We want a bench spectrophotometer for molecular biology labs that check DNA, RNA and protein all day. They can spare 1 µL of sample, sometimes give 5 µL, and use ordinary 10 µL pipette tips. DNA up to 2,000 ng/µL has to read undiluted. Thin samples come in standard cuvettes (12.5 × 12.5 × 45 mm, 10 mm path, beam 15 mm above the foot), which should go in with under 3 N. We need 220 to 950 nm at 5 nm bandwidth, an answer within 5 s and no warm-up. Two instruments should agree within 2%. Reckon on 200 samples a day for seven years, with nothing for the user to re-set.

It works without a computer, by gloved fingers on its own screen, and saves to USB-A memory sticks with bodies up to 20 × 9 mm. Bench space is tight: at most 460 mm deep, 280 wide and 210 high, and 3.5 kg because it gets carried about. It mustn't tip when someone shoves the top of the screen with 50 N, square to the glass, or presses 50 N down on the drop site. Rooms run from 10 to 35 °C. People wipe everything with 70% ethanol, and sooner or later a full cuvette, 4 mL, gets spilled into the well. That must not reach the electronics.

We'd sell 1,000 a year, and I'd like the build cost under 1,300 euros. We're a small optical instrument maker, at home in machined metal. Any tooling has to earn its money back in five years. Only one person here can align optics, so you have about an hour and a half of her time per instrument. We have no approval for mains-voltage equipment and don't want to start on one.

**Design reasoning**

## What the samples ask of the light

DNA at 50 ng/µL gives 1 A over 10 mm, so 2,000 ng/µL gives 40 A there and 2.0 A over 0.5 mm. I plan on reading to 2.5 A, which sets the drop's path at 0.5 mm. A 2% agreement is then 10 µm of gap; I allow 5 µm for setting it. Two instruments that err by 5 µm in opposite ways use up all 10, so each must measure its own path length on a solution of known absorbance before it leaves us, and reckon with that. The model still lacks this calibration. Seven years at 200 samples on 250 days is 350,000 wipes.

## Choices that fix the layout

| Question | Taken | Rejected, and why |
|---|---|---|
| Holding the drop | two fixed probes in a small reservoir | a hinged arm with the upper probe: 10 µm of wear at its stop uses the whole 2% |
| Path | 0.5 mm | 1 mm: 4.0 A at 2,000 ng/µL; 0.2 mm: thin samples absorb only 0.4 times as much |
| Drop and cuvette | in series on one light path | two spectrographs: against the cost aim; a moving selector: wear and another alignment |
| Lamp | xenon flash, 2 W | deuterium with tungsten: warm-up |
| Spectrum | 300 lines/mm, 75 mm mirrors | 600 lines/mm: 220 to 950 nm spreads over 33 mm, more than the 25.6 mm array; 150 lines/mm: 8.9 nm bandwidth; 150 mm mirrors: 33 mm likewise |

The price of the series path is that the drop site must be dry for cuvette readings, and the well empty for drops.

## From lamp to array

A lens makes the lamp's light parallel. A quartz plate at 45° turns about 9% onto a photodiode, which cancels the variation between flashes. The rest crosses the cuvette and is focused into a bundle of seven fibres leading to the first probe. One 100 µm fibre in the second probe carries it to the spectrograph, where its end is the slit.

The bores for lamp nose and fibre socket share one axis through the cuvette pocket, in an aluminium block 58.5 × 32 × 51 mm, so this stretch needs no alignment. In the spectrograph, 190 to 1100 nm covers 910 nm × 300/mm × 75 mm = 20.5 mm, slightly more with the tilt. The 0.1 mm slit passes 0.1 / 20.5 × 910 = 4.4 nm. The range spans more than an octave, so the array carries an order-sorting filter.

## Holding 1 µL between two probes

The reservoir is a cone, 4.8 mm wide at the mouth, 1.6 mm at the floor and 1.2 mm deep: 10 µL. The probes lie half sunk in its floor, so liquid can't creep under them, and about 0.4 µL covers the fibres. Both seats are one 0.85 mm bore through the port, so the probes face each other on one axis. The feeding bundle is 0.33 mm across against 0.11 mm for the pickup, which may therefore sit 0.1 mm off centre.

Port and probe tubes are both 316 steel. Over 25 °C the gap changes by 0.5 mm × 16 × 10⁻⁶ × 25 = 0.2 µm.

## A cuvette well that may be flooded

The pocket is 12.7 mm square. A leaf spring presses the cuvette on the opposite wall with about 2 N, square to the beam. With 0.25 friction and a 22° ramp, insertion peaks near 2 × tan 36° + 0.5 = 2 N.

Two quartz windows close the optics off from the pocket. A sump under the cuvette leads to a 3 mm drain, whose tube reaches 12.5 mm into a standpipe moulded in the base, so a spill ends up under the case. Foam rings 3 mm thick, squeezed to 2 mm, seal both sample sites against the insert. They seal on flat faces, so the top may close 1.5 mm off centre.

## Staying on its feet

The rear feet stand at y = 142 mm from the middle, behind the screen's top. A 50 N shove on a screen leaning 28° has 23.5 N backwards at 181 mm height and 44 N downwards, 24 mm ahead of those feet: 4.26 − 1.08 = 3.2 N m. The 3.0 kg, with its centre estimated 156 mm ahead of the feet, holds 4.6 N m. With the feet at y = 100 mm the shove would make 5.0 N m against 3.4, and the instrument would tip.

The optics stand on a 3 mm steel plate of 0.79 kg. In aluminium it would weigh 0.27 kg and leave about 3.7 N m. The shell rises in a pedestal under the screen, so the shove doesn't hang on the deck's thin rim.

## No mains, but 400 V

A bought adapter outside the case supplies 12 V. The flash board makes 400 V from it. That board sits on the right, away from the memory-stick recess; it is to be varnished, keep 3 mm round high-voltage copper, and bleed down at switch-off.

## Pieces, materials, processes

Five moulds are spread over 5,000 sets. The optical parts need accurate bores whatever their blank, so at 1,000 a year they are machined from solid.

| Pieces | Material | Process and what it asks |
|---|---|---|
| Base | ABS | injection moulding; slide for the rear panel |
| Shell, deck, screen cover | PC-ABS | injection moulding; draft, cored bosses, slides for socket holes |
| Sample insert | PBT-GF30 | injection moulding, gated underneath |
| Chassis | mild steel, zinc-plated | laser, flat |
| Drop port | 316 | turned; cross bore gun-drilled in the solid blank |
| Probes, sleeves, drain tube | 316 | drawn tube cut to length |
| Cuvette holder, spectrograph box, optic mounts | 6061-T6, black anodised | milled; rounded inside corners |
| Lamp barrel | 6061-T6, anodised | turned |
| Spectrograph lid | 5052-H32, anodised | laser |
| Leaf spring; bay cover, badge | 301; 304 | laser; the spring then formed |
| Windows, beam divider | quartz | cut from polished sheet, bonded |
| Gaskets | closed-cell foam | die-cut |
| Five circuit boards | FR4 | etched and assembled |

Bought: touchscreen, lamp with trigger socket, lenses, mirrors, grating, sensor and filter, photodiode, fibres and SMA connectors, rocker switch, feet, standoffs, nuts and screws.

## Assembly around one skilled pair of hands

Only two jobs need the optics fitter: setting the probes against a 0.5 mm gauge, turned for most light, and aligning the spectrograph on a line lamp. Each of its three optics has a mount with three jack screws and one lock screw.

1. Bond probes into the port; align and close the spectrograph.
2. Fill the cuvette holder and attach the lamp.
3. Screw port, holder and spectrograph to the chassis and lay the fibres.
4. Fit feet, main and flash boards, switch and chassis to the base.
5. Fit screen, cover and insert to the deck, and the USB board and then the deck to the shell.
6. Plug in the top, lower it over the foam rings, and drive six screws from below.

## Check against the brief

| Target | Verdict |
|---|---|
| 1 µL enough, 5 µL held | by volume 0.4 and 10 µL; wetting to be tested |
| 2,000 ng/µL undiluted | 2.0 A by calculation; stray light to be tested |
| 10 µL tips | met: the reservoir's mouth is 4.8 mm wide, a tip's end about 1 mm |
| Gloved fingers, no computer | own touchscreen; its capacitive glass to be tested with gloves |
| Standard cuvette, beam at 15 mm | met: 12.7 mm pocket for 12.5, its floor 15 mm below the beam |
| Insertion under 3 N | about 2 N worked; to be tested |
| 220 to 950 nm | 190 to 1100 nm falls on the array; signal at both ends to be tested |
| 5 nm | 4.4 nm from the slit; sharpness to be tested |
| 5 s, no warm-up | flash lamp needs none; time to be tested |
| 2% agreement | gaps set within 5 µm can differ by 2%; what remains with measured path lengths is to be tested |
| Seven years, nothing to re-set | nothing moves at the drop; wear of the fibre ends and their epoxy to be tested, and the lamp's rated flashes checked against 350,000 readings |
| 460 × 280 × 210 mm | met: 410 × 251 × 183 |
| 3.5 kg | met: 3.0 kg |
| 50 N on the screen's top | 3.2 N m, 3.4 at the very edge, against 4.6; centre of mass to be measured |
| 50 N on the drop site | 36 mm ahead of the front feet: 1.8 N m, but 2.4 at the opening's front edge, against 2.6; not shown until the centre of mass is measured, and if that falls short the front feet must move forward |
| 10 to 35 °C | gap safe; spectrum drift to be tested |
| Ethanol | PC-ABS and ABS round the screws to be tested for crazing |
| 4 mL spill | drained under the case; rate to be tested |
| Memory stick | fit met: recess 22.5 mm wide for 20, its floor 5.7 mm below the socket's middle for 4.5; plugging force open, see below |
| No mains inside | met: only 12 V comes in; the 400 V made inside is still to be assessed to IEC 61010-1 |
| 1.5 h of alignment | to be tested |
| Tooling back in five years | not costed; only the five case mouldings need moulds |
| 1,300 euros | not costed; one light path, one spectrograph and bought optics serve it |

Weak spots that stay open:
- The reservoir is harder to wipe dry than a flat face; carry-over is to be tested, and the cone opened wider if it shows.
- Pressing on the extreme front edge lifts the rear at about 26 N. The case then settles on its rounded belly, and drops back when let go. The buyer must be asked how hard people lean there, and the feet placed to suit.
- A memory stick that needs more than about 19 N calls for a hand on the case, and USB allows 35 N. Either the buyer agrees to that, or a socket rated to take plugs at under 19 N must be bought; wider feet alone won't do, as 35 N exceeds the instrument's 29 N weight and would slide it.
- The spectrograph's baffles end 1 mm below the lid, so some stray light can pass over them; a foam strip under the lid must close the gap.
- The fibres are laid to an estimated 29 mm bend radius, close to the 26 mm I allow for life; it must be measured as laid, and the posts moved if it is less.

design.py (build123d, millimetres) builds the pieces and their assembly, and ends with product, the parts list, where each made piece names the folder of its shop programs. Its other words: bodies: what moves as one, the first standing still; joins: how the copies of a body hold; joints: a tree, each at 0 in the pose drawn; after: joints that move first; holds_by: the pair that keeps a setting, or hand, or load; loose: taken away before the rest moves; stops: copies that meet at the end of a range; followers: pushed along until they touch; springs: their two ends; order: each copy with the way it comes from, and how far; show: about six seconds of the product at work; bends: pressed aside as the other moves; yearly: how many are made in a year; spec: the ratings, loads, sizes and flows of such a product; harnesses: wires and cables with their ends, holds and runs, cut to length. Part 1 of 2:

FILE: design.py
"""Micro-volume UV-Vis spectrophotometer with cuvette port.

Light: xenon lamp, lens, divider (to the reference diode), cuvette between two windows, lens, fibre bundle, drop gap, fibre, stop, mirror, grating, mirror, CCD.
Power: 12 V from a bought mains adapter outside the case.
"""
import math

from build123d import *

WALL, THIN, DRAFT = 3, 2.5, 1
CORNER_R, ROOT_R = WALL / 2, WALL / 4  # inside corners between moulded walls, and roots of bosses
# The case flows through oval rows: half width, front y and z, back y and z, fullness (0.55 is an ellipse).
RIM = (125.5, -205, 49, 205, 70, 0.63)
SEAM = (105.5, -199.5, 52.5, 19, 114.5, 0.56)
OVAL = (53.5, -178, 77, -42.5, 104, 0.55)
BOWL = [RIM, (123.5, -203, 26, 201, 44, 0.63), (99, -182, 11, 182, 11, 0.63), (85, -150, 11, 148, 11, 0.63)]
DOME = [RIM, (124.5, -204.5, 50.5, 201, 101, 0.61), (118, -202.5, 52, 135, 128, 0.625), SEAM]
CROWN = [SEAM, (88, -194, 62, 12, 129, 0.56), (74, -185, 80, 2, 134, 0.55), (68, -183, 80, -8.5, 117, 0.55), OVAL]
LEDGE, INSERT_SEAT, INSERT_GRIP = 10, 3.5, 2

FOOT_H = 10
FEET = [(s * x, y) for s in (-1, 1) for x, y in ((62, -104), (55, 142))]  # rear pair behind the top of the screen
CASE_SCREWS = [(s * x, y, z) for x, y, z in ((70, -149, 51), (105, -28, 76), (82, 122, 80)) for s in (-1, 1)]
DECK_SCREWS = [(s * x, y) for x, y in ((52, -70), (74, 42)) for s in (-1, 1)]  # on the seam's plane
INSERT_SCREWS = [(s * x, y) for x, y in ((24, -45), (28, 41)) for s in (-1, 1)]  # on the insert's plane
PANEL_Y, PANEL_W, PANEL_TOP, PANEL_T = 172.5, 100, 58, 2.2  # rear panel
JACK_X, USB_B_X, SWITCH_AT = -30, -6, (26, PANEL_Y, 47)
RECESS_AT, RECESS_W, RECESS_R = (-99, 22, 85.5), 22.5, 1.2  # foot of the socket recess's back wall
BADGE, BADGE_T = (19, 8.5), 0.5
BADGE_PLANE = Plane((0, -17.5, 115.5)).rotated((29, 0, 0))

SCREEN = Plane((0, 1, 119.5)).rotated((28, 0, 0))  # origin: lower edge of the glass
SLAB_HALF, SLAB_TOP, SLAB_SHOULDER, SLAB_R, SLAB_T = 84.5, 138, 128, 24, 12
SLAB_WALL = 4
GLASS_W, GLASS_H, GLASS_T = 162, 108, 1.2
LCD_W, LCD_H, LCD_T, LCD_Y, SERVICE_Y = 142, 86, 5, 58, 72
COVER_T, BULGE, BULGE_Y = 2, (120, 76, 7), 76
COVER_SCREWS = [(s * x, y) for x, y in ((70, 11.5), (38, 119)) for s in (-1, 1)]
PEDESTAL, PEDESTAL_Y, PEDESTAL_SCREWS = (70, 98), 59, [(-22, 99), (22, 99)]  # the shell rises under the screen and bears it

CHASSIS_Z, CHASSIS_T = 35, 3
CHASSIS = [(-22, -160), (22, -160), (93, -116), (93, -98), (62, -60), (62, -16), (35, 0), (35, 104), (-82, 104), (-82, -60), (-66, -112)]
CHASSIS_SCREWS = [(-32, -112), (32, -112), (-28, 98)]
FIBRE_POSTS, POST_H = [(86.5, -108), (-56, -101)], 45
TIE_BRIDGES = {"front": (26, -10, 0), "rear": (26, 70, 0), "left": (-72, -46, -90), "right": (34, -46, -90)}  # x, y, turn
EARTH_STUD, NUT_H, LUG_T = (44, -22), 2.4, 0.8  # bonds port, holder and lamp shield to ground

PORT_Y, WELL_Y, OPENING = -140, -76, 25.4
SEAL_T, SEAL_GAP = 3, 2  # closed-cell rings, squeezed by a third
SPIGOT_D, SPIGOT_H = 25, 1.2  # the spigots centre the rings and end below the insert, which may lie 1.5 off centre
PORT_D, PORT_H, DISH_D, DISH_DEPTH, DISH_R = 31, 43, 23, 1.6, 3.5
DISH_FLOOR_D = DISH_D - 2 * math.sqrt(DISH_R ** 2 - (DISH_R - DISH_DEPTH) ** 2)
RESERVOIR_D, RESERVOIR_FLOOR_D, RESERVOIR_DEPTH, PATH = 4.8, 1.6, 1.2, 0.5  # holds 10 ul; 0.4 ul covers the fibres
PROBE_Z = PORT_H - DISH_DEPTH - RESERVOIR_DEPTH  # the probes lie half sunk in the floor, so nothing gets under them
PROBE_D, PROBE_SEAT, PROBE_L = 0.8, 0.85, 21
CORE_D, PROBE_BORE, PICKUP_D, PICKUP_BORE = 0.33, 0.4, 0.11, 0.2  # seven 100/110 um fibres light one, which may lie 0.1 off their axis
SLEEVE_D, SLEEVE_SEAT, SLEEVE_BORE, SLEEVE_L, SLEEVE_X = 1.6, 1.65, 0.9, 9, 11.5
PORT_SCREWS = [(-8, 0), (8, 0)]

CUVETTE, POCKET, POCKET_FLOOR, BEAM_HEIGHT = 12.5, 12.7, 29, 15  # standard 10 mm cuvette, 12.5 x 12.5 x 45
BEAM = POCKET_FLOOR + BEAM_HEIGHT
RELIEF_D, RELIEF_PITCH, LEAD_IN = 4.5, 9.7, 2
SUMP_W, SUMP_R, SUMP_DEPTH = 7, 3.2, 3  # joins the reliefs to the drain under a seated cuvette
DRAIN_D, DRAIN_TUBE_D, DRAIN_TUBE_L, DRAIN_SEAT = 3, 5, 22, 6
HOLDER_X0, HOLDER_X1, HOLDER_W, HOLDER_H = -37, 21.5, 32, 50
HOLDER_SCREWS = [(-28, 0), (15, 0)]
APERTURE, LENS_D, LENS_T, LENS_R, LENS_SEAT, LENS_X = 3.5, 5, 2.2, 4.6, 5.1, 9
WINDOW_D, WINDOW_T, WINDOW_SEAT, WINDOW_X = 4.4, 1, 4.5, POCKET / 2 + 0.5  # seal the optics from the pocket
SMA_D, SMA_PITCH, SMA_SHANK, SMA_L, SMA_DEPTH = 6.35, 0.706, 5, 6.8, 6.5  # SMA 905 fibre receptacle, 1/4-36
FERRULE_L, PLUG_L, PLUG_THREAD = 9.8, 30, 4  # SMA 905 fibre plug
NOSE_D, NOSE_L, BARREL_D, BARREL_L, LAMP_D, LAMP_L, BARREL_WEB, BARREL_SCREW = 10, 8, 27, 40, 20, 24, 4, 34
WAIST_D, WAIST_L = 22.2, 20  # the barrel passes under the seat of the insert
SOCKET_Z, SOCKET_L = BARREL_WEB + 0.5 + LAMP_L, 16
DIVIDER_X, DIVIDER, DIVIDER_SLOT = -22, (9, 11, 1), (13, 3.4, 11)
DIODE_SEAT, DIODE_FLANGE = (5.1, 6), (8.5, 1)  # TO-18 can, and its flange with the tab
SPRING_W, SPRING_T, SPRING_SEAT, SPRING_Z, SPRING_SCREWS = 6, 0.4, -9.35, 12, (15, 20.5)
SPRING_LEGS, SPRING_BENDS, SPRING_R = (18, 8.4, 5), (24, -46), 1.6  # the cuvette bends it back 0.55, by 2 N
SPRING_BAY, SPRING_WINDOW, BAY_W = (10, 47), (POCKET_FLOOR - 1, 47), 8  # the sill lies below the cuvette's foot
BAY_COVER, BAY_DRAIN_D, BAY_DRAIN_Z = (14, 42, 0.5), 2.5, 11.4  # keep spills out of the case

INLET_AT = (-60, -14, CHASSIS_Z)  # origin of the spectrograph, under the end of the fibre
BOX_X0, BOX_X1, BOX_Y0, BOX_Y1, BOX_H, BOX_WALL, BOX_FLOOR, BOX_R, AXIS_Z = -19, 79, -3, 106, 27, 5, 6, 4, 17
ROOM_R, BAFFLE_X, BAFFLE_Y, BAFFLE_T = 11, 15, 64, 2.6
STOP_D, STOP_X, STOP_Y = 2.7, 5.5, 20  # a block at the inlet passes only the f/7 cone that mirror and grating take
HOOD_Y, HOOD_X = 12, (-14.5, 12.8, 20)  # shades the CCD; its slanted flank throws the zero order into the corner
BOX_SCREWS = [(-6, 45), (64, 25), (64, 85)]
LID_SCREWS = [(x, y) for x in (BOX_X0 + BOX_R, BOX_X1 - BOX_R) for y in (BOX_Y0 + BOX_R, BOX_Y1 - BOX_R)]
LID_T, GASKET_T, REBATE_W, REBATE_DEPTH = 2, 1.5, 3.3, 1
# Czerny-Turner, f 75, 300 lines/mm: 190 to 1100 nm spread over 20.9 of the CCD's 25.6 mm. The fibre's 0.1 core is the slit, and passes 4.4 nm.
FOCAL, CAMERA_Y, GRATING_ARM, FOLD_IN, FOLD_OUT, GRATING_TURN = 75, 72, 50, 20, 26, 9
COLLIMATOR = Vector(0, FOCAL)
GRATING = COLLIMATOR + Vector(0, -GRATING_ARM).rotate(Axis.Z, FOLD_IN)
CAMERA = Vector(GRATING.X + (CAMERA_Y - GRATING.Y) * math.tan(math.radians(FOLD_OUT)), CAMERA_Y)
OPTICS = [Location(COLLIMATOR, FOLD_IN / 2), Location(GRATING, 180 - GRATING_TURN), Location(CAMERA, -FOLD_OUT / 2)]
OPTIC_H, OPTIC_T = 12.7, 4
MOUNT_W, MOUNT_FOOT, MOUNT_H, MOUNT_T, MOUNT_BACK, MOUNT_LEDGE = 14, 18, 16, 4, 3, 2.5
MOUNT_HOLE, MOUNT_SLOT, JACKS = 9, (5.4, 3.4), [(-4.5, 5.5), (4.5, 5.5), (0, 15.5)]
MOUNT_Z = AXIS_Z - OPTIC_H / 2 - MOUNT_T
MOUNT_SCREWS = [tuple((at * Pos(0, OPTIC_T + MOUNT_HOLE)).position)[:2] for at in OPTICS]
CCD, CCD_WINDOW = (35, 7.9, 3.5), [(37.5, 11, 4), (30, 8, 5), (24.4, 5, HOOD_Y - BOX_Y0 + 0.5)]  # steps for sensor, filter and light

# Power switch: the rocker's sprung plunger slides along a contact blade, and tips it over the middle terminal. Heights are from the panel's face.
ROCKER_Z, ROCKER_R, ROCKER_SKIRT, ROCKER_TILT = 1, 8.3, 2, 10
TAB_T, TAB_W, TAB_X, SWITCH_FLOOR = 0.8, 4.8, 7, -11.3
BLADE_Z, BLADE_X0, BLADE_X1, BLADE_T, BLADE_TILT = -10, -3.5, 6, 0.4, 15
BLADE_TOP = TAB_T / 2 + BLADE_T
CONTACT_X, CONTACT_D, CONTACT_H = 5.2, 1.4, 0.4
STEM_D, STEM_BORE, STEM_L, PLUNGER_D, PLUNGER_L = 4, 2.5, 9.2, 2.4, 4.5
PLUNGER_DEPTH = (ROCKER_Z - BLADE_Z) * math.cos(math.radians(BLADE_TILT)) - BLADE_TOP - PLUNGER_D / 2  # pivot to the centre of the plunger's nose, square to the blade
COIL_WIRE, COIL_D, COIL_FREE = 0.3, 2.3, 9  # ten active coils
COIL_L = PLUNGER_DEPTH / math.cos(math.radians(ROCKER_TILT + BLADE_TILT)) + PLUNGER_D / 2 - PLUNGER_L

PCB = 1.6  # boards: outline x0, y0, x1, y1 and screw holes
MAIN_AT, MAIN_PCB, MAIN_HOLES = (0, 138, 32), (-49, -31, 49, 31), [(x, y) for x in (-44, 44) for y in (-26, 22)] + [(-18, 9)]
FLASH_AT, FLASH_PCB, FLASH_HOLES = (66, 56, 35), (-27, -49, 27, 49), [(x, y) for x in (-22, 22) for y in (-44, 44)]  # under the closed side of the dome
USB_AT, USB_PCB, USB_HOLES = (RECESS_AT[0] + 20, RECESS_AT[1], 86), (-16, -18.5, 16, 18.5), [(-3, -14), (-3, 14)]
CCD_PCB, CCD_HOLES = (-30, -13, 30, 10), [(-26, 0), (26, 0)]
DETECTOR_NETS = "+5V GND SCK SDO SDI CONV CLK START GND"
REF_PCB, REF_HOLES = (-16, -26, 8, 6), [(-11, 1), (3.5, -21.5)]
USB_Z = USB_AT[2] + PCB + 3.6
UP = (Align.CENTER, Align.CENTER, Align.MIN)
DOWN = (Align.CENTER, Align.CENTER, Align.MAX)
X, Y, Z, LEAN = Vector(1, 0, 0), Vector(0, 1, 0), Vector(0, 0, 1), SCREEN.z_dir


def plane_of(row):
    _, y0, z0, y1, z1, _ = row
    return Plane((0, (y0 + y1) / 2, (z0 + z1) / 2), (1, 0, 0), (0, z0 - z1, y1 - y0))


def inset(row, by, down=0, way=None):
    """The row made smaller all round, and lowered square to its plane or against way."""
    half, y0, z0, y1, z1, full = row
    step, drop = plane_of(row).y_dir * by, (way or plane_of(row).z_dir) * down
    return half - by, y0 + step.Y - drop.Y, z0 + step.Z - drop.Z, y1 - step.Y - drop.Y, z1 - step.Z - drop.Z, full


def shortened(rows, share):
    """The run through rows, less a share of it at the start."""
    return rows and shortened([tuple(u + (v - u) * share for u, v in zip(a, b)) for a, b in zip(rows, rows[1:])], share) + rows[-1:]


def skin(*runs, ring=False):
    """A solid through rows: straight from one to the next, curved along a list of them. A ring closes on itself."""
    def quarter(row, i, j):
        at, k = plane_of(row), row[5]
        a, b = at.x_dir * row[0] * i, (Vector(0, *row[3:5]) - at.origin) * j
        return [at.origin + v for v in (a, a + b * k, a * k + b, b)]

    runs, sides = [r if isinstance(r, list) else [r] for r in runs], [(1, 1), (-1, 1), (-1, -1), (1, -1)]
    bands = [r for r in runs if len(r) > 1] + [[a[-1], b[0]] for a, b in zip(runs, runs[1:] + runs[:ring]) if a[-1] != b[0]]
    faces = [Face.make_bezier_surface([quarter(row, *side) for row in band]) for band in bands for side in sides]
    if not ring:
        faces += [Face(Wire([Edge.make_bezier(*quarter(row, *side)) for side in sides])) for row in (runs[0][0], runs[-1][-1])]
    return Solid(Shell(faces))


def bowl(depth):
    return [inset(row, depth * by, depth * down) for row, (by, down) in zip(BOWL, ((1, 0), (1, -0.5), (0.3, -1), (0, -1)))]


def dome(depth):
    return [inset(row, depth * by, depth * down) for row, (by, down) in zip(DOME, ((1, 0), (1, 0.25), (0.75, 0.9), (0.6, THIN / WALL)))]


def crown(depth):
    return [inset(row, depth * by, depth * down) for row, (by, down) in zip(CROWN, ((1.5, 0), (0.5, 0.8), (0.1, 1), (-0.1, 1), (-0.8, 0.85)))]


def post(at, d, length, draft=DRAFT):
    """A drafted pin that widens from the plane at along its normal."""
    return Solid.make_cone(d / 2, d / 2 + length * math.tan(math.radians(draft)), length, at)


def boss(at, screw, length):
    """A cored boss for a thread-forming screw, its end on the plane at."""
    return post(at, 2.1 * screw, length, 0.75) - post(at, 0.8 * screw, length, -0.5)


def dimple(seat, ledge, floor=THIN):
    """A sunk screw seat on a ledge, its flanks open enough for either pull: the lump, and its hollow."""
    return split(post(seat.offset(-floor), 10.4, 10, 33), ledge, Keep.BOTTOM, Mode.PRIVATE), post(seat, 7.6, 8, 33)


def blend(piece, shapes, radius, mode=Mode.ADD):
    """Adds or cuts shapes, and rounds the edges along which they meet the piece, except in screw holes."""
    add(shapes, mode=mode)
    fillet([edge for loop in Wire.combine(piece.edges(Select.NEW)) if loop.length > 12 for edge in loop.edges()], radius)


def on_screen(plane):
    return Plane(SCREEN.location.inverse() * plane.location)


def level(x, y, z, way=1):
    return Plane((x, y, z), (1, 0, 0), (0, 0, way))


DECK_SEATS = [Plane(plane_of(SEAM).from_local_coords((x, y, -2)), (1, 0, 0), LEAN) for x, y in DECK_SCREWS]
BULGE_FACE = SCREEN.offset(-SLAB_T - BULGE[2])
SHELL_SEATS = DECK_SEATS + [Plane(BULGE_FACE.from_local_coords(at), (1, 0, 0), LEAN) for at in PEDESTAL_SCREWS]
INSERT_SEATS = [level(*plane_of(OVAL).from_local_coords((x, y, -INSERT_SEAT - 4.3))) for x, y in INSERT_SCREWS]


def panel_notch(grow):
    with BuildPart(mode=Mode.PRIVATE) as notch:
        with BuildSketch(Plane.XZ.offset(grow - PANEL_Y)) as panel:
            Trapezoid(PANEL_W + 2 * grow, PANEL_TOP + grow, 90 - 2 * DRAFT, align=(Align.CENTER, Align.MIN))
            fillet(panel.vertices().group_by(Axis.Y)[-1], 4 + grow)
        extrude(amount=-70, taper=-2)
        fillet(notch.faces().sort_by(Axis.Y)[0].edges().sort_by(Axis.Z)[1:], CORNER_R + grow)
    return notch.part


def panel_holes():
    """DC plug 5.5 x 2.1, USB-B plug, rocker switch"""
    with BuildPart(mode=Mode.PRIVATE) as holes:
        with BuildSketch(Plane.XZ.offset(-PANEL_Y)):
            for x, width in ((JACK_X, 11), (USB_B_X, 13.5)):
                with Locations((x, MAIN_AT[2] + PCB + 5.6)):
                    RectangleRounded(width, 12.5, 1)
            with Locations(SWITCH_AT[::2]):
                Rectangle(19.4, 13)
        extrude(amount=WALL)
    return holes.part


def make_base():
    tub = skin(BOWL[::-1], inset(RIM, 1.35), inset(RIM, 1.45, 2.2, Z), [inset(RIM, WALL, 2.2, Z)] + bowl(WALL)[1:])
    inside = skin(inset(RIM, WALL / 2, -40, Z), bowl(WALL / 2))
    posts = [post(level(*at, -1), 11.5, at[2]) for at in CASE_SCREWS] + [post(level(0, WELL_Y, CHASSIS_Z - CHASSIS_T - 0.5, -1), 11, 30)]
    posts += [boss(level(x, y, CHASSIS_Z - CHASSIS_T, -1), 3.5, 30) for x, y in CHASSIS_SCREWS]
    posts += [boss(level(at[0] + x, at[1] + y, at[2], -1), 2.9, 25) for at, holes in ((MAIN_AT, MAIN_HOLES), (FLASH_AT, FLASH_HOLES)) for x, y in holes]
    bay, notch, sockets = panel_notch(PANEL_T).rotate(Axis(SWITCH_AT, X), -0.75), panel_notch(0), panel_holes()
    pads = [post(level(x, y, FOOT_H), 20, 16, 5) - inside for x, y in FEET]
    with BuildPart() as base:
        add(posts + [bay])
        add(inside, mode=Mode.INTERSECT)
        blend(base, tub, ROOT_R)
        add([notch, sockets], mode=Mode.SUBTRACT)
        add(pads)
        add([post(level(x, y, FOOT_H + WALL), 14.5, 16, 5) for x, y in FEET], mode=Mode.SUBTRACT)
        add([post(level(x, y, FOOT_H + 14, -1), 7, 12) for x, y in FEET])
        fillet(base.faces().filter_by(Plane.XY).group_by(Axis.Z).group(FOOT_H + WALL).edges(), ROOT_R)
        add([post(level(x, y, FOOT_H), 2.8, 12, -0.5) for x, y in FEET], mode=Mode.SUBTRACT)
        add([post(level(x, y, z - THIN, -1), 7.6, z) for x, y, z in CASE_SCREWS], mode=Mode.SUBTRACT)
        add(post(level(0, WELL_Y, CHASSIS_Z, -1), 7, CHASSIS_Z), mode=Mode.SUBTRACT)  # spill drain
        with Locations(*CASE_SCREWS):
            Cylinder(1.95, THIN, align=DOWN, mode=Mode.SUBTRACT)
    return base.part


def socket_recess(grow):
    with BuildPart(mode=Mode.PRIVATE) as recess:
        with BuildSketch(Plane(RECESS_AT).rotated((0, -2, 0)).offset(-grow)), Locations((grow, 0)):
            Rectangle(32, RECESS_W + 2 * grow, align=(Align.MAX, Align.CENTER))
        extrude(amount=30, taper=-4)
        fillet(recess.edges(), RECESS_R + grow)
    return recess.part


def pedestal(less):
    with BuildPart(mode=Mode.PRIVATE) as wedge:
        with BuildSketch(BULGE_FACE.offset(-less)), Locations((0, PEDESTAL_Y)):
            RectangleRounded(PEDESTAL[0] - 2 * less, PEDESTAL[1] - 2 * less, 10 - less)
        extrude(amount=-54, taper=-4)
        fillet(wedge.faces().sort_by(Axis(SCREEN.origin, LEAN))[-1].edges(), CORNER_R + THIN - less)
    return wedge.part


def socket_hole():
    """Passes a USB-A plug, 12 x 4.5."""
    return Solid.make_box(80, 14, 6.6, Plane((RECESS_AT[0] - 76, RECESS_AT[1] - 7, USB_Z - 3.3)))


def make_shell():
    lip = [inset(RIM, 2.9, 2, Z), inset(RIM, 1.75, 2, Z), inset(RIM, 1.65)]
    ledge, corner, vault = inset(SEAM, LEDGE, THIN, Z), dome(WALL)[-1], shortened(dome(WALL)[::-1], 0.05)
    cove = [shortened([corner, ledge], 0.2)[0], corner, vault[0]]  # rounds the corner under the ledge
    wall = skin(DOME, inset(SEAM, LEDGE), ledge, cove, vault, *lip, ring=True)
    inside = skin(inset(RIM, WALL / 2, 10, Z), dome(WALL / 2), inset(SEAM, LEDGE / 2, 0.2))
    lumps, hollows = zip(*[dimple(seat, plane_of(SEAM).offset(-0.3)) for seat in DECK_SEATS])
    lining, recess, wedge, hollow = socket_recess(2), socket_recess(0), pedestal(0) - inside, pedestal(THIN)
    bosses = [boss(level(*at), 3.5, 35) for at in CASE_SCREWS] + [boss(level(USB_AT[0] + x, USB_AT[1] + y, USB_AT[2] + PCB), 2.9, 35) for x, y in USB_HOLES]
    with BuildPart() as shell:
        with BuildSketch():  # tabs that carry the front bosses and the deck's seats
            for x, y, _ in CASE_SCREWS[:2] + [tuple(seat.origin) for seat in DECK_SEATS]:
                with Locations((x + math.copysign(20, x), y)):
                    SlotCenterToCenter(40, 13)
        tabs = extrude(amount=130, mode=Mode.PRIVATE)
        add(split(tabs, plane_of(SEAM).offset(-3.6), mode=Mode.PRIVATE))
        add(inside, mode=Mode.INTERSECT)
        add([wall, *lumps])
        blend(shell, [wedge, lining & inside], CORNER_R)
        blend(shell, [pin & inside for pin in bosses], ROOT_R)
        blend(shell, hollow, CORNER_R + THIN, Mode.SUBTRACT)
        add([recess, socket_hole(), *hollows], mode=Mode.SUBTRACT)
        with BuildSketch(*[level(*seat.offset(-THIN / 2).origin) for seat in SHELL_SEATS]):
            SlotOverall(4.6, 3.3, rotation=90)
        extrude(amount=4, both=True, mode=Mode.SUBTRACT)
    return shell.part


def slab_outline(less):
    with BuildSketch(mode=Mode.PRIVATE) as outline:
        with BuildLine():
            x, y = SLAB_HALF - less, SLAB_SHOULDER - less
            Polyline((-x, y), (-x, -55), (x, -55), (x, y))
            ThreePointArc((x, y), (0, SLAB_TOP - less), (-x, y))
        make_face()
        fillet(outline.vertices().group_by(Axis.Y)[-1], SLAB_R - less)
    return outline.sketch


def glass_outline(grow):
    with BuildSketch(mode=Mode.PRIVATE) as outline:
        with Locations((0, GLASS_H / 2)):
            RectangleRounded(GLASS_W + 2 * grow, GLASS_H + 2 * grow, 1.5 + grow)
        with Locations((0, -108)):  # clears the crown of the deck
            Circle(120 - grow, mode=Mode.SUBTRACT)
    return outline.sketch


def service_hole():
    """Passes the screen's USB-C socket."""
    return Solid.make_box(70, 10, 5.1, Plane((SLAB_HALF - SLAB_WALL - 1, SERVICE_Y - 5, -9.9)))


def make_deck():
    """Front deck and screen surround in one, drawn square to the screen."""
    seat = [(OVAL[0] - 0.15, *inset(OVAL, 1.6, INSERT_SEAT)[1:]), inset(OVAL, 8, INSERT_SEAT), inset(inset(OVAL, 8, INSERT_SEAT), 0, THIN, LEAN), inset(OVAL, 0, INSERT_SEAT + THIN)]
    cove = [shortened([seat[0], OVAL], 0.3)[0], seat[0], shortened(seat[:2], 0.13)[0]]  # rounds the corner of the insert's seat
    wall = skin(SEAM, [inset(SEAM, 0.3, -0.8, LEAN)] + CROWN[1:], cove, *seat[1:], crown(WALL)[::-1], ring=True)
    inside = skin(inset(SEAM, 0.75 * WALL, 30), crown(WALL / 2))
    lumps, hollows = zip(*[dimple(at, plane_of(OVAL).offset(-INSERT_SEAT - 0.2), INSERT_GRIP) for at in INSERT_SEATS])
    bosses = [boss(at, 2.9, 30) & inside for at in DECK_SEATS]
    outer, inner, glass = slab_outline(0), slab_outline(SLAB_WALL), glass_outline(0.2)
    with BuildPart() as room:
        with BuildSketch(SCREEN.offset(-SLAB_T - WALL)):
            add(inner)
        extrude(amount=SLAB_T, taper=1.5)
        fillet(room.faces().sort_by(Axis(SCREEN.origin, LEAN))[-1].edges(), ROOT_R)  # more would sink the face
    with BuildPart() as deck:
        with BuildSketch(SCREEN.offset(-SLAB_T)):
            add(outer)
        extrude(amount=SLAB_T, taper=1.5)
        fillet(deck.faces().sort_by(Axis(SCREEN.origin, LEAN))[-1].edges(), 2)
        add(inside, mode=Mode.SUBTRACT)
        split(bisect_by=plane_of(SEAM))
        add(wall)
        add(room.part, mode=Mode.SUBTRACT)
        with BuildSketch(SCREEN.offset(-GLASS_T)):
            add(glass)
        extrude(amount=5, mode=Mode.SUBTRACT)
        with BuildSketch(SCREEN):  # window for the display
            with Locations((-2, LCD_Y)):
                Rectangle(LCD_W + 5, LCD_H + 1)
            with Locations((GLASS_W / 2 - 8.4, SERVICE_Y)):
                Rectangle(16, 10)
        extrude(amount=-5, mode=Mode.SUBTRACT)
        add(SCREEN.location * service_hole(), mode=Mode.SUBTRACT)
        add([SCREEN.location * boss(level(x, y, COVER_T - SLAB_T), 2.2, 7.5) for x, y in COVER_SCREWS] + list(lumps))
        blend(deck, bosses, ROOT_R)
        add(hollows, mode=Mode.SUBTRACT)
        with BuildSketch(*[Plane(at.offset(-THIN / 2).origin, (1, 0, 0), LEAN) for at in INSERT_SEATS]):
            SlotOverall(3.8, 2.5, rotation=90)
        extrude(amount=4, both=True, mode=Mode.SUBTRACT)
        with BuildSketch(BADGE_PLANE):
            Ellipse(BADGE[0] + 0.2, BADGE[1] + 0.2)
        extrude(amount=5, mode=Mode.SUBTRACT)
    return Part(SCREEN.to_local_coords(deck.part).solids())


def make_screen_cover():
    """Closes the surround from behind, sits on the pedestal, and follows the seam at its foot"""
    seam, outline = on_screen(plane_of(SEAM)), slab_outline(SLAB_WALL + 0.5)
    knee, toe = seam.offset(0.2).intersect(Axis((0, 0, -SLAB_T), (0, 1, 0))), seam.offset(0.2).intersect(Axis((0, -18, 0), Z))
    back, floor = [(toe.Y, toe.Z), (knee.Y, knee.Z), (SLAB_TOP, -SLAB_T)], -SLAB_T - BULGE[2]
    with BuildPart() as cover:
        with BuildSketch(Plane.YZ):
            Polygon(*back, *[(y, z + COVER_T) for y, z in back[::-1]], align=None)
        extrude(amount=SLAB_HALF, both=True)
        with BuildSketch():
            add(outline)
            with Locations((0, -95)):
                Circle(103, mode=Mode.SUBTRACT)
        extrude(amount=-20, mode=Mode.INTERSECT)
        for wall, mode in ((0, Mode.ADD), (COVER_T, Mode.SUBTRACT)):
            with BuildSketch(Plane((0, BULGE_Y, wall - SLAB_T))):
                RectangleRounded(BULGE[0] - wall, BULGE[1] - wall, 14 - wall / 2)
            extrude(amount=-BULGE[2], taper=35, mode=mode)
            fillet(cover.faces().sort_by_distance((0, SLAB_SHOULDER, wall - SLAB_T))[0].inner_wires().edges(), 0.5 * COVER_T + wall)
            fillet(cover.faces().sort_by_distance((0, BULGE_Y, floor + wall))[0].edges(), 1.5 * COVER_T - wall)
        blend(cover, [post(level(x, y, floor + 9.5, -1), 6, 9) for x, y in PEDESTAL_SCREWS], ROOT_R)
        add([post(level(x, y, floor), 2.3, 8, -0.5) for x, y in PEDESTAL_SCREWS], mode=Mode.SUBTRACT)
        with Locations(*COVER_SCREWS):
            Hole(1.25, 20)
    return cover.part


def funnel(y, reach, depth, sink):
    """The dish that leads from the insert's face down to an opening at y."""
    face = plane_of(OVAL)
    mouth = face.offset(-depth).intersect(Axis((0, y, 0), Z)) + face.z_dir * (depth - sink)
    with BuildPart(mode=Mode.PRIVATE) as dish:
        with BuildSketch(Plane(mouth, face.x_dir, -face.y_dir)):
            with BuildLine():
                Bezier((reach, 0), (0.7 * reach, -0.15), (OPENING / 2 - 1, -depth))
                Polyline((OPENING / 2 - 1, -depth), (0, -depth), (0, 1), (reach, 1), (reach, 0))
            make_face()
        revolve(axis=Axis(mouth, face.z_dir))
    return dish.part


OPENINGS = [(PORT_Y, 22, 3, CHASSIS_Z + PORT_H - SPIGOT_H + SEAL_GAP), (WELL_Y, 25, 8, CHASSIS_Z + HOLDER_H + SEAL_GAP)]


def make_insert():
    middle = plane_of(OVAL).offset(-1.4)
    backs, dishes = [[funnel(y, reach, depth, sink) for y, reach, depth, _ in OPENINGS] for sink in (THIN, 0)]
    with BuildPart() as insert:
        add([boss(at, 2.2, 9) for at in INSERT_SEATS] + [post(level(0, y, z), PORT_D, 20) for y, _, _, z in OPENINGS])
        split(bisect_by=middle, keep=Keep.BOTTOM)
        add([skin(inset(OVAL, 0.25), (OVAL[0] - 0.4, *inset(OVAL, 1.5, THIN)[1:]))] + backs)
        add(dishes, mode=Mode.SUBTRACT)
        for y, _, _, z in OPENINGS:
            add([post(level(0, y, z), OPENING, 25), post(level(0, y, z, -1), PORT_D + 3, 5)], mode=Mode.SUBTRACT)
    return insert.part


def make_insert_gasket():
    half = math.dist(OVAL[1:3], OVAL[3:5]) / 2
    with BuildPart() as gasket:
        with BuildSketch():
            Ellipse(OVAL[0] - 2.2, half - 2.2)
            Ellipse(OVAL[0] - 6.2, half - 6.2, mode=Mode.SUBTRACT)
        extrude(amount=GASKET_T)
    return gasket.part


def make_badge():
    with BuildPart() as badge:
        with BuildSketch():
            Ellipse(*BADGE)
        extrude(amount=BADGE_T)
    return badge.part


OPTICS_SCREWS = [(x + dx, y + dy) for (dx, dy), holes in (((0, PORT_Y), PORT_SCREWS), ((0, WELL_Y), HOLDER_SCREWS), (INLET_AT[:2], BOX_SCREWS), ((0, 0), FIBRE_POSTS)) for x, y in holes]


def make_chassis():
    with BuildPart() as chassis:
        with BuildSketch() as plate:
            Polygon(*CHASSIS, align=None)
            fillet(plate.vertices(), 6)
            with Locations(*OPTICS_SCREWS, EARTH_STUD):
                Circle(1.7, mode=Mode.SUBTRACT)
            with Locations(*CHASSIS_SCREWS):
                Circle(2, mode=Mode.SUBTRACT)
            with Locations((0, WELL_Y)):
                Circle(DRAIN_TUBE_D / 2 + 0.5, mode=Mode.SUBTRACT)
            with Locations(*[Location((x, y), turn) for x, y, turn in TIE_BRIDGES.values()]), GridLocations(7, 1, 2, 1):
                SlotOverall(7, 3, rotation=90, mode=Mode.SUBTRACT)
        extrude(amount=CHASSIS_T)
    return chassis.part


def turned(*profile):
    """A round piece about z from its half section of (radius, z)."""
    with BuildPart() as piece:
        with BuildSketch(Plane.XZ):
            Polygon(*profile, align=None)
        revolve(axis=Axis.Z)
    return piece.part


def tube(d, bore, length):
    return turned((bore / 2, 0), (d / 2, 0), (d / 2, length), (bore / 2, length))


def make_drop_port():
    dish, shoulder = PORT_H - DISH_DEPTH, PORT_H - SPIGOT_H
    rim, floor = (DISH_D / 2, PORT_H), (DISH_FLOOR_D / 2, dish)
    with BuildPart() as port:
        Cylinder(PORT_D / 2, shoulder, align=UP)
        Cylinder(SPIGOT_D / 2, PORT_H, align=UP)
        chamfer(port.edges().sort_by(Axis.Z)[-1], 0.2)
        with BuildSketch(Plane.YZ):
            with BuildLine():
                Polyline(floor, (RESERVOIR_D / 2, dish), (RESERVOIR_FLOOR_D / 2, PROBE_Z), (0, PROBE_Z), (0, PORT_H), rim)
                RadiusArc(rim, floor, DISH_R)
            make_face()
        revolve(axis=Axis.Z, mode=Mode.SUBTRACT)
        add(bore((-PORT_D, 0, PROBE_Z), X, (PROBE_SEAT, 2 * PORT_D)), mode=Mode.SUBTRACT)
        for s in (-1, 1):
            add(bore((s * (SLEEVE_X - 0.5), 0, PROBE_Z), X * s, (SLEEVE_SEAT, PORT_D)), mode=Mode.SUBTRACT)
        for x, y in PORT_SCREWS:
            add(bore((x, y, 0), Z, *M3_BLIND), mode=Mode.SUBTRACT)
    return port.part


def make_port_gasket():
    return tube(PORT_D, SPIGOT_D, SEAL_T)


def make_probe():
    return tube(PROBE_D, PROBE_BORE, PROBE_L)


def make_probe_sleeve():
    return tube(SLEEVE_D, SLEEVE_BORE, SLEEVE_L)


def make_pickup_probe():
    return tube(PROBE_D, PICKUP_BORE, PROBE_L)


def make_window():
    return tube(WINDOW_D, 0, WINDOW_T)


def make_drain_tube():
    """Carries spills through the chassis, far down into the base's standpipe"""
    return tube(DRAIN_TUBE_D, DRAIN_D, DRAIN_TUBE_L)


def bore(at, way, *steps):
    """A stepped hole from at along way; steps are (diameter, depth)."""
    return [Solid.make_cylinder(d / 2, depth, Plane(at, z_dir=way)) for d, depth in steps]


M3_BLIND, M2_BLIND = ((3, 7), (2.5, 9)), ((2, 5), (1.6, 6.4))
NOSE_SCREW_X = HOLDER_X0 + NOSE_L / 2


def make_cuvette_holder():
    side, top = HOLDER_W / 2, HOLDER_H + SPIGOT_H
    holes = bore((HOLDER_X0, 0, BEAM), (1, 0, 0), (NOSE_D, NOSE_L + 0.6), (WINDOW_SEAT, -HOLDER_X0 - WINDOW_X), (APERTURE, HOLDER_X1 - HOLDER_X0))
    holes += bore((HOLDER_X1, 0, BEAM), (-1, 0, 0), (SMA_D, SMA_DEPTH), (5.6, SMA_DEPTH + 2.5), (LENS_SEAT, HOLDER_X1 - LENS_X), (WINDOW_SEAT, HOLDER_X1 - WINDOW_X))
    holes += bore((DIVIDER_X, side, BEAM), (0, -1, 0), DIODE_FLANGE, DIODE_SEAT, (APERTURE, side))
    holes += bore((NOSE_SCREW_X, -side, BEAM), (0, 1, 0), (3, side)) + bore((0, 0, 0), Z, (DRAIN_TUBE_D + 0.1, DRAIN_SEAT), (DRAIN_D, BEAM))
    holes += bore((0, 0, BAY_DRAIN_Z), -Y, (BAY_DRAIN_D, side))
    holes += [h for x, y in HOLDER_SCREWS for h in bore((x, y, 0), Z, *M3_BLIND)]
    holes += [h for x, z in REF_HOLES for h in bore((DIVIDER_X - x, side, BEAM + z), (0, -1, 0), *M3_BLIND)]
    holes += [h for z in SPRING_SCREWS for h in bore((0, SPRING_SEAT, z), (0, 1, 0), *M2_BLIND)]
    with BuildPart() as holder:
        with Locations(((HOLDER_X0 + HOLDER_X1) / 2, 0)):
            Box(HOLDER_X1 - HOLDER_X0, HOLDER_W, HOLDER_H, align=UP)
        Cylinder(SPIGOT_D / 2, top, align=UP)
        with BuildSketch(Plane.XY.offset(POCKET_FLOOR)):
            Rectangle(POCKET, POCKET)
        extrude(amount=top, mode=Mode.SUBTRACT)
        with BuildSketch(Plane.XY.offset(POCKET_FLOOR - SUMP_DEPTH)):
            RectangleRounded(POCKET, SUMP_W, SUMP_R)
            with GridLocations(RELIEF_PITCH, RELIEF_PITCH, 2, 2):
                Circle(RELIEF_D / 2)
        extrude(amount=top, mode=Mode.SUBTRACT)
        with BuildSketch(Plane.XY.offset(top)):
            RectangleRounded(POCKET + 2 * LEAD_IN, POCKET + 2 * LEAD_IN, 1.5 + LEAD_IN)
        extrude(amount=-LEAD_IN - 0.5, taper=45, mode=Mode.SUBTRACT)
        with BuildSketch(Plane((DIVIDER_X, 0, HOLDER_H))):
            SlotOverall(*DIVIDER_SLOT[:2], rotation=45)
        extrude(amount=-DIVIDER_SLOT[2], mode=Mode.SUBTRACT)
        for (z0, z1), y in ((SPRING_BAY, SPRING_SEAT), (SPRING_WINDOW, 1 - POCKET / 2)):
            with BuildSketch(Plane.XZ.offset(-y)), Locations((0, (z0 + z1) / 2)):
                RectangleRounded(BAY_W, z1 - z0, 2.2)
            extrude(amount=side, mode=Mode.SUBTRACT)
        add(holes, mode=Mode.SUBTRACT)
    return holder.part


def make_leaf_spring():
    """Lies along x on z = 0; its knee presses the cuvette on the far wall, its tip leads it in"""
    with BuildPart() as spring:
        with BuildSketch(Plane.XZ):
            with BuildLine():
                leg = Line((0, SPRING_T / 2), (SPRING_LEGS[0], SPRING_T / 2))
                for angle, length in zip(SPRING_BENDS, SPRING_LEGS[1:]):
                    bend = JernArc(leg @ 1, leg % 1, SPRING_R + SPRING_T / 2, angle)
                    leg = Line(bend @ 1, bend @ 1 + (bend % 1) * length)
            trace(line_width=SPRING_T)
        extrude(amount=SPRING_W / 2, both=True)
        with Locations(*[(z - SPRING_Z, 0) for z in SPRING_SCREWS]):
            Hole(1.1)
    return spring.part


def make_bay_cover():
    with BuildPart() as cover:
        with BuildSketch():
            RectangleRounded(*BAY_COVER[:2], 2)
        extrude(amount=BAY_COVER[2])
    return cover.part


def make_lamp_barrel():
    """Shields the lamp and carries its lens; the nose points to -z"""
    r, seat = NOSE_D / 2 - 0.02, BARREL_WEB - 2.5
    body = turned((APERTURE / 2, -NOSE_L), (r - 0.5, -NOSE_L), (r, 0.5 - NOSE_L), (r, 0), (WAIST_D / 2, 0), (WAIST_D / 2, WAIST_L), (BARREL_D / 2, WAIST_L),
                  (BARREL_D / 2, BARREL_L), (LAMP_D / 2 + 0.1, BARREL_L), (LAMP_D / 2 + 0.1, BARREL_WEB), (LENS_SEAT / 2, BARREL_WEB), (LENS_SEAT / 2, seat), (APERTURE / 2, seat))
    with BuildPart() as barrel:
        add(body)
        add(bore((0, 0, BARREL_SCREW), (0, -1, 0), (3, BARREL_D)), mode=Mode.SUBTRACT)
    return barrel.part


def make_divider():
    with BuildPart() as plate:
        Box(*DIVIDER, align=UP)
    return plate.part


def box_outline(less=0, radius=BOX_R):
    with BuildSketch(mode=Mode.PRIVATE) as outline, Locations(((BOX_X0 + BOX_X1) / 2, (BOX_Y0 + BOX_Y1) / 2)):
        RectangleRounded(BOX_X1 - BOX_X0 - 2 * less, BOX_Y1 - BOX_Y0 - 2 * less, radius)
    return outline.sketch


def box_rebate(width=REBATE_W):
    return box_outline(BOX_WALL - width, ROOM_R + width)


def box_room():
    x0, x1, y0, y1 = BOX_X0 + BOX_WALL, BOX_X1 - BOX_WALL, BOX_Y0 + BOX_WALL, BOX_Y1 - BOX_WALL
    left, edge, toe = (CAMERA.X + x for x in HOOD_X)
    stop = [(x0, STOP_Y), (STOP_X, STOP_Y), (STOP_X, y0)]
    hood = [(left, y0), (left, HOOD_Y), (edge, HOOD_Y), (toe, y0)]
    baffle = [(BAFFLE_X + BAFFLE_T, y1), (BAFFLE_X + BAFFLE_T, BAFFLE_Y), (BAFFLE_X, BAFFLE_Y), (BAFFLE_X, y1)]
    with BuildSketch(mode=Mode.PRIVATE) as room:
        corners = [*stop, *hood, (x1, y0), (x1, y1), *baffle, (x0, y1)]
        Polygon(*corners, align=None)
        for x, y in corners:
            if x in (x0, x1) or y in (y0, y1):
                fillet(room.vertices().sort_by_distance((x, y, 0))[0], ROOM_R if x in (x0, x1) and y in (y0, y1) else 5.5)
    return room.sketch


def make_spectrograph_box():
    outline, room, rebate = box_outline(), box_room(), box_rebate()
    holes = bore((0, BOX_Y0, AXIS_Z), (0, 1, 0), (SMA_D, SMA_DEPTH), (5.6, STOP_Y - 1 - BOX_Y0), (STOP_D, STOP_Y - BOX_Y0))
    holes += [h for x, _ in CCD_HOLES for h in bore((CAMERA.X + x, BOX_Y0, AXIS_Z), (0, 1, 0), (3, 10))]
    holes += [h for x, y in LID_SCREWS for h in bore((x, y, BOX_H), -Z, *M3_BLIND)]
    holes += [h for x, y in BOX_SCREWS + MOUNT_SCREWS for h in bore((x, y, 0), Z, (3, BOX_FLOOR))]
    with BuildPart() as box:
        extrude(outline, BOX_H)
        extrude(Pos(0, 0, BOX_FLOOR) * room, BOX_H, mode=Mode.SUBTRACT)
        extrude(Pos(0, 0, BOX_H) * rebate, -REBATE_DEPTH, mode=Mode.SUBTRACT)
        for *sizes, depth in CCD_WINDOW:
            with BuildSketch(Plane.XZ.offset(-BOX_Y0)), Locations((CAMERA.X, AXIS_Z)):
                RectangleRounded(*sizes, 2.2)
            extrude(amount=-depth, mode=Mode.SUBTRACT)
        add(holes, mode=Mode.SUBTRACT)
    return box.part


def make_spectrograph_lid():
    outline = box_outline()
    with BuildPart() as lid:
        extrude(outline, LID_T)
        with Locations(*LID_SCREWS):
            Hole(1.7)
    return lid.part


def make_lid_gasket():
    ring = box_rebate(REBATE_W - 0.2) - box_rebate(0)
    with BuildPart() as gasket:
        extrude(ring, GASKET_T)
    return gasket.part


def make_optic_mount():
    """The optic sits on the ledge. Three jack screws set tilt and roll by 3 degrees, the slot turn and focus; the screw in it locks all"""
    with BuildPart() as mount:
        with BuildSketch(Plane.YZ):
            Rectangle(MOUNT_BACK, MOUNT_H, align=Align.MIN)
            with Locations((-MOUNT_LEDGE, 0)):
                Rectangle(MOUNT_LEDGE + MOUNT_FOOT, MOUNT_T, align=Align.MIN)
        extrude(amount=MOUNT_W / 2, both=True)
        with BuildSketch(), Locations((0, MOUNT_HOLE)):
            SlotOverall(*MOUNT_SLOT, rotation=90)
        extrude(amount=MOUNT_T, mode=Mode.SUBTRACT)
        with Locations(*JACKS):
            Hole(1)
    return mount.part


def board(outline, holes):
    x0, y0, x1, y1 = outline
    with BuildPart() as pcb:
        with Locations((x0, y0)):
            Box(x1 - x0, y1 - y0, PCB, align=Align.MIN)
        with Locations(*holes):
            Hole(1.6)
    return pcb.part


def make_main_board():
    return board(MAIN_PCB, MAIN_HOLES)


def make_flash_board():
    return board(FLASH_PCB, FLASH_HOLES)


def make_usb_board():
    return board(USB_PCB, USB_HOLES)


def make_detector_board():
    return board(CCD_PCB, CCD_HOLES)


def make_reference_board():
    return board(REF_PCB, REF_HOLES)


# Bought parts: outsides only, but for the action of the switch
def make_touchscreen():
    glass, back = glass_outline(0), -GLASS_T - LCD_T
    with BuildPart() as screen:
        extrude(glass, -GLASS_T)
        with Locations((0, LCD_Y, -GLASS_T)):
            Box(LCD_W, LCD_H, LCD_T, align=DOWN)
        with Locations((0, SERVICE_Y, back)):
            Box(90, 40, 7, align=DOWN)  # controller
            Box(SLAB_HALF - 0.3, 9, 3.4, align=(Align.MIN, Align.CENTER, Align.MAX))  # the controller's USB-C service socket, flush with the surround
        with BuildSketch(Plane.YZ.offset(SLAB_HALF)), Locations((SERVICE_Y, back - 1.7)):
            SlotOverall(8.3, 2.6)
        extrude(amount=-7.5, mode=Mode.SUBTRACT)
    return screen.part


def lens_height(d):
    """Thickness on the circle d. Each lens rests with its curved face on the edge of a bore, toward the parallel beam."""
    return LENS_T - LENS_R + math.sqrt(LENS_R ** 2 - d ** 2 / 4)


def make_lens():
    with BuildPart() as lens:
        with BuildSketch(Plane.XZ):
            with BuildLine():
                Polyline((0, LENS_T), (0, 0), (LENS_D / 2, 0), (LENS_D / 2, lens_height(LENS_D)))
                RadiusArc((0, LENS_T), (LENS_D / 2, lens_height(LENS_D)), LENS_R)
            make_face()
        revolve(axis=Axis.Z)
    return lens.part


def optic(width, concave=True):
    """A mirror or grating that faces -y."""
    with BuildPart() as blank:
        with Locations((0, OPTIC_T)):
            Box(width, OPTIC_T + concave, OPTIC_H, align=(Align.CENTER, Align.MAX, Align.CENTER))
        if concave:
            with Locations((0, -2 * FOCAL)):
                Sphere(2 * FOCAL, mode=Mode.SUBTRACT)
    return blank.part


def block(*sizes):
    with BuildPart() as piece:
        Box(*sizes, align=UP)
    return piece.part


def make_photodiode():
    with BuildPart() as diode:
        Cylinder(2.35, 4, align=UP)
        Cylinder(2.7, 0.5, align=UP)
        Box(3.8, 1, 0.3, rotation=(0, 0, 135), align=(Align.MIN, Align.CENTER, Align.MIN))
    return diode.part


def make_fibre_receptacle():
    """Its flange seats on z = 0."""
    with BuildPart() as receptacle:
        with BuildSketch():
            RegularPolygon(4, 6, major_radius=False)
        extrude(amount=1.3)
        add(bore((0, 0, -SMA_SHANK), Z, (SMA_D, SMA_SHANK + SMA_L)))
        Hole(1.6)
    return receptacle.part


def make_fibre_plug():
    """Nut, boot and ferrule; it seats on the receptacle's mouth at z = 0."""
    with BuildPart() as plug:
        with BuildSketch(Plane.XY.offset(-PLUG_THREAD)):
            RegularPolygon(4, 6, major_radius=False)
        extrude(amount=9)
        Cone(3, 1.6, PLUG_L, align=UP)
        Cylinder(SMA_D / 2, PLUG_THREAD, align=DOWN, mode=Mode.SUBTRACT)
        Cylinder(3.17 / 2, FERRULE_L, align=DOWN)
    return plug.part


def make_cuvette():
    with BuildPart() as cuvette:
        Box(CUVETTE, CUVETTE, 45, align=UP)
        chamfer(cuvette.edges().group_by(Axis.Z)[0], 0.4)
        with Locations((0, 0, 1.25)):
            Box(10, 10, 45, align=UP, mode=Mode.SUBTRACT)
    return cuvette.part


def hexagon_m3(height):
    """A nut or standoff."""
    with BuildPart() as nut:
        with BuildSketch():
            RegularPolygon(2.75, 6, major_radius=False, rotation=30)
        extrude(amount=height)
        add(bore((0, 0, 0), Z, (3, 8)) + bore((0, 0, height), -Z, (3, 8)), mode=Mode.SUBTRACT)
    return nut.part

def make_switch_housing():
    corner = Vector(math.sqrt(ROCKER_R ** 2 - ROCKER_SKIRT ** 2), 0, -ROCKER_SKIRT).rotate(Axis.Y, ROCKER_TILT)
    with BuildPart() as housing:
        Box(21, 15, 2, align=UP)
        Box(18.9, 12.7, 12.5, align=DOWN)
        with BuildSketch(Plane.XZ):  # snap wedges
            Polygon((9.4, -8), (10.15, -PANEL_T - 0.4), (9.7, -PANEL_T), (9.4, -PANEL_T), align=None)
            mirror(about=Plane.YZ)
        extrude(amount=2.9, both=True)
        for length, z in ((16.9, ROCKER_Z + corner.Z), (2 * TAB_X - TAB_T, SWITCH_FLOOR)):  # the steps of the well stop the rocker
            with Locations((0, 0, z)):
                Box(length, 11.3, 10, align=UP, mode=Mode.SUBTRACT)
        add(bore((0, -6.1, ROCKER_Z), (0, 1, 0), (1.3, 12.2)), mode=Mode.SUBTRACT)
        with Locations((0, 0, -12.5), (TAB_X, 0, -12.5)):
            Box(TAB_T, TAB_W, 7.5, align=DOWN)
        with Locations((0, 0, BLADE_Z)):  # the middle terminal ends in a round edge between two ears
            Box(TAB_T, TAB_W, BLADE_Z - SWITCH_FLOOR, align=DOWN)
            Cylinder(TAB_T / 2, TAB_W, rotation=(90, 0, 0))
            with GridLocations(1, TAB_W - TAB_T, 1, 2):
                Box(TAB_T, TAB_T, BLADE_TOP + BLADE_T, align=UP)
        with Locations(Location((0, 0, BLADE_Z), (0, BLADE_TILT, 0)) * Pos(CONTACT_X, 0, TAB_T / 2)):  # rest of the open blade
            Box(CONTACT_D, TAB_W, TAB_T, align=DOWN)
        with Locations(Location((0, 0, BLADE_Z), (0, -BLADE_TILT, 0)) * Pos(BLADE_X1, 0, BLADE_TOP + CONTACT_H)):  # the outer terminal, bent over the blade
            Box(3, TAB_W, TAB_T, align=UP)
    return housing.part


def make_switch_rocker():
    with BuildPart() as rocker:
        with BuildSketch(Plane.XZ):
            Circle(ROCKER_R)
            Polygon((-ROCKER_R, -ROCKER_SKIRT), (ROCKER_R, -ROCKER_SKIRT), (ROCKER_R, 2.8), (0, 1.3), (-ROCKER_R, 2.8), align=None, mode=Mode.INTERSECT)
        extrude(amount=5.5, both=True)
        add(bore((0, -6.05, 0), (0, 1, 0), (1.2, 12.1)))
        Cylinder(STEM_D / 2, STEM_L, align=DOWN)
        Cylinder(STEM_BORE / 2, STEM_L, align=DOWN, mode=Mode.SUBTRACT)
    return rocker.part


def make_switch_plunger():
    """The spring bears on z = 0"""
    with BuildPart() as plunger:
        Cylinder(PLUNGER_D / 2, PLUNGER_L - PLUNGER_D / 2, align=DOWN)
        with Locations((0, 0, PLUNGER_D / 2 - PLUNGER_L)):
            Sphere(PLUNGER_D / 2)
    return plunger.part


def make_switch_blade():
    """Rocks about y on the middle terminal, whose ears stand in its notches"""
    with BuildPart() as blade:
        with BuildSketch(Plane.XY.offset(TAB_T / 2)):
            with Locations((BLADE_X0, 0)):
                Rectangle(BLADE_X1 - BLADE_X0, TAB_W, align=(Align.MIN, Align.CENTER))
            with GridLocations(1, TAB_W - TAB_T, 1, 2):
                Rectangle(TAB_T + 0.6, TAB_T + 0.2, mode=Mode.SUBTRACT)
        extrude(amount=BLADE_T)
        add(bore((CONTACT_X, 0, BLADE_TOP), Z, (CONTACT_D, CONTACT_H)))
    return blade.part


def pan_screw(d, length, head, high):
    with BuildPart() as screw:
        Cylinder(head / 2, high, align=UP)
        fillet(screw.edges().sort_by(Axis.Z)[-1], high / 2)
        Cylinder(d / 2, length, align=DOWN)
        with BuildSketch(Plane.XY.offset(high)), PolarLocations(0, 2, angular_range=180):
            Rectangle(d, d / 4)
        extrude(amount=-high / 2, mode=Mode.SUBTRACT)
    return screw.part


def set_screw(d, length):
    with BuildPart() as screw:
        Cylinder(d / 2, length, align=DOWN)
        with BuildSketch():
            RegularPolygon(d / 4, 6, major_radius=False)
        extrude(amount=-1.5, mode=Mode.SUBTRACT)
    return screw.part


PORT, WELL, SPECTRO = Pos(0, PORT_Y, CHASSIS_Z), Pos(0, WELL_Y, CHASSIS_Z), Pos(*INLET_AT)
FLIP = Rot(180, 0, 0)
PROBES = [PORT * Pos(0, 0, PROBE_Z) * Rot(0, a, 0) for a in (90, -90)]
LAMP = WELL * Pos(HOLDER_X0, 0, BEAM) * Rot(0, -90, 0)
REFERENCE = WELL * Plane((DIVIDER_X, HOLDER_W / 2, BEAM), (-1, 0, 0), (0, 1, 0)).location
DETECTOR = SPECTRO * Pos(CAMERA.X, BOX_Y0, AXIS_Z) * Rot(90, 0, 0)
RECEPTACLES = [WELL * Pos(HOLDER_X1, 0, BEAM) * Rot(0, 90, 0), SPECTRO * Pos(0, BOX_Y0, AXIS_Z) * Rot(90, 0, 0)]
SWITCH = Pos(*SWITCH_AT) * Rot(-90, 0, 0)
PIVOT = SWITCH * Location((0, 0, ROCKER_Z), (0, -ROCKER_TILT, 0))
PLUNGER, BLADE = PIVOT * Pos(0, 0, -COIL_L), SWITCH * Location((0, 0, BLADE_Z), (0, BLADE_TILT, 0))

if __name__ == "__main__":
    case_screw, board_screw, small_screw = pan_screw(3.5, 13, 6.6, 2.6), pan_screw(2.9, 9.5, 5.5, 2.4), pan_screw(2.2, 6.5, 4.2, 1.8)
    m3x10, m3x8, m3x6, m2x4, jack = pan_screw(3, 10, 5.6, 2.4), pan_screw(3, 8, 5.6, 2.4), pan_screw(3, 6, 5.6, 2.4), pan_screw(2, 4, 4, 1.6), set_screw(2, 4)
    foot = turned((2.15, 0), (2.15, -2.8), (4.5, -2.8), (4.5, -FOOT_H), (7.7, -FOOT_H), (8.6, 1 - FOOT_H), (10, 0))
    lens, window, port_gasket, mount, fibre_post = make_lens(), make_window(), make_port_gasket(), make_optic_mount(), hexagon_m3(POST_H)
    sleeve, receptacle, fibre_plug = make_probe_sleeve(), make_fibre_receptacle(), make_fibre_plug()
    assembly = Compound(children=[
        make_base(),  # Base-1
        make_shell(),  # Shell-1
        SCREEN.location * make_deck(),  # Deck-1
        SCREEN.location * make_screen_cover(),  # Screen cover-1
        SCREEN.location * make_touchscreen(),  # Touchscreen-1
        BADGE_PLANE.location * make_badge(),  # Badge-1
        make_insert(),  # Sample insert-1
        plane_of(OVAL).offset(-INSERT_SEAT - 0.25).location * make_insert_gasket(),  # Insert gasket-1
        Pos(0, 0, CHASSIS_Z - CHASSIS_T) * make_chassis(),  # Chassis-1
        PORT * make_drop_port(),  # Drop port-1
        PROBES[0] * Pos(0, 0, PATH / 2) * make_probe(),  # Probe-1
        PROBES[0] * Pos(0, 0, PATH / 2) * tube(CORE_D, 0, PROBE_L),  # Probe core-1
        PROBES[1] * Pos(0, 0, PATH / 2) * make_pickup_probe(),  # Pickup probe-1
        PROBES[1] * Pos(0, 0, PATH / 2) * tube(PICKUP_D, 0, PROBE_L),  # Pickup core-1
        *[at * Pos(0, 0, SLEEVE_X) * sleeve for at in PROBES],  # Probe sleeve
        *[Pos(0, y, z - (SEAL_GAP + SEAL_T) / 2) * port_gasket for y, _, _, z in OPENINGS],  # Port gasket
        WELL * make_cuvette_holder(),  # Cuvette holder-1
        *[WELL * Pos(0, 0, BEAM) * Rot(0, a, 0) * Pos(0, 0, WINDOW_X) * window for a in (-90, 90)],  # Window
        WELL * Pos(0, 0, DRAIN_SEAT - DRAIN_TUBE_L) * make_drain_tube(),  # Drain tube-1
        WELL * Plane((0, SPRING_SEAT - SPRING_T, SPRING_Z), Z, (0, 1, 0)).location * make_leaf_spring(),  # Leaf spring-1
        WELL * Pos(0, -HOLDER_W / 2, sum(SPRING_BAY) / 2) * Rot(90, 0, 0) * make_bay_cover(),  # Bay cover-1
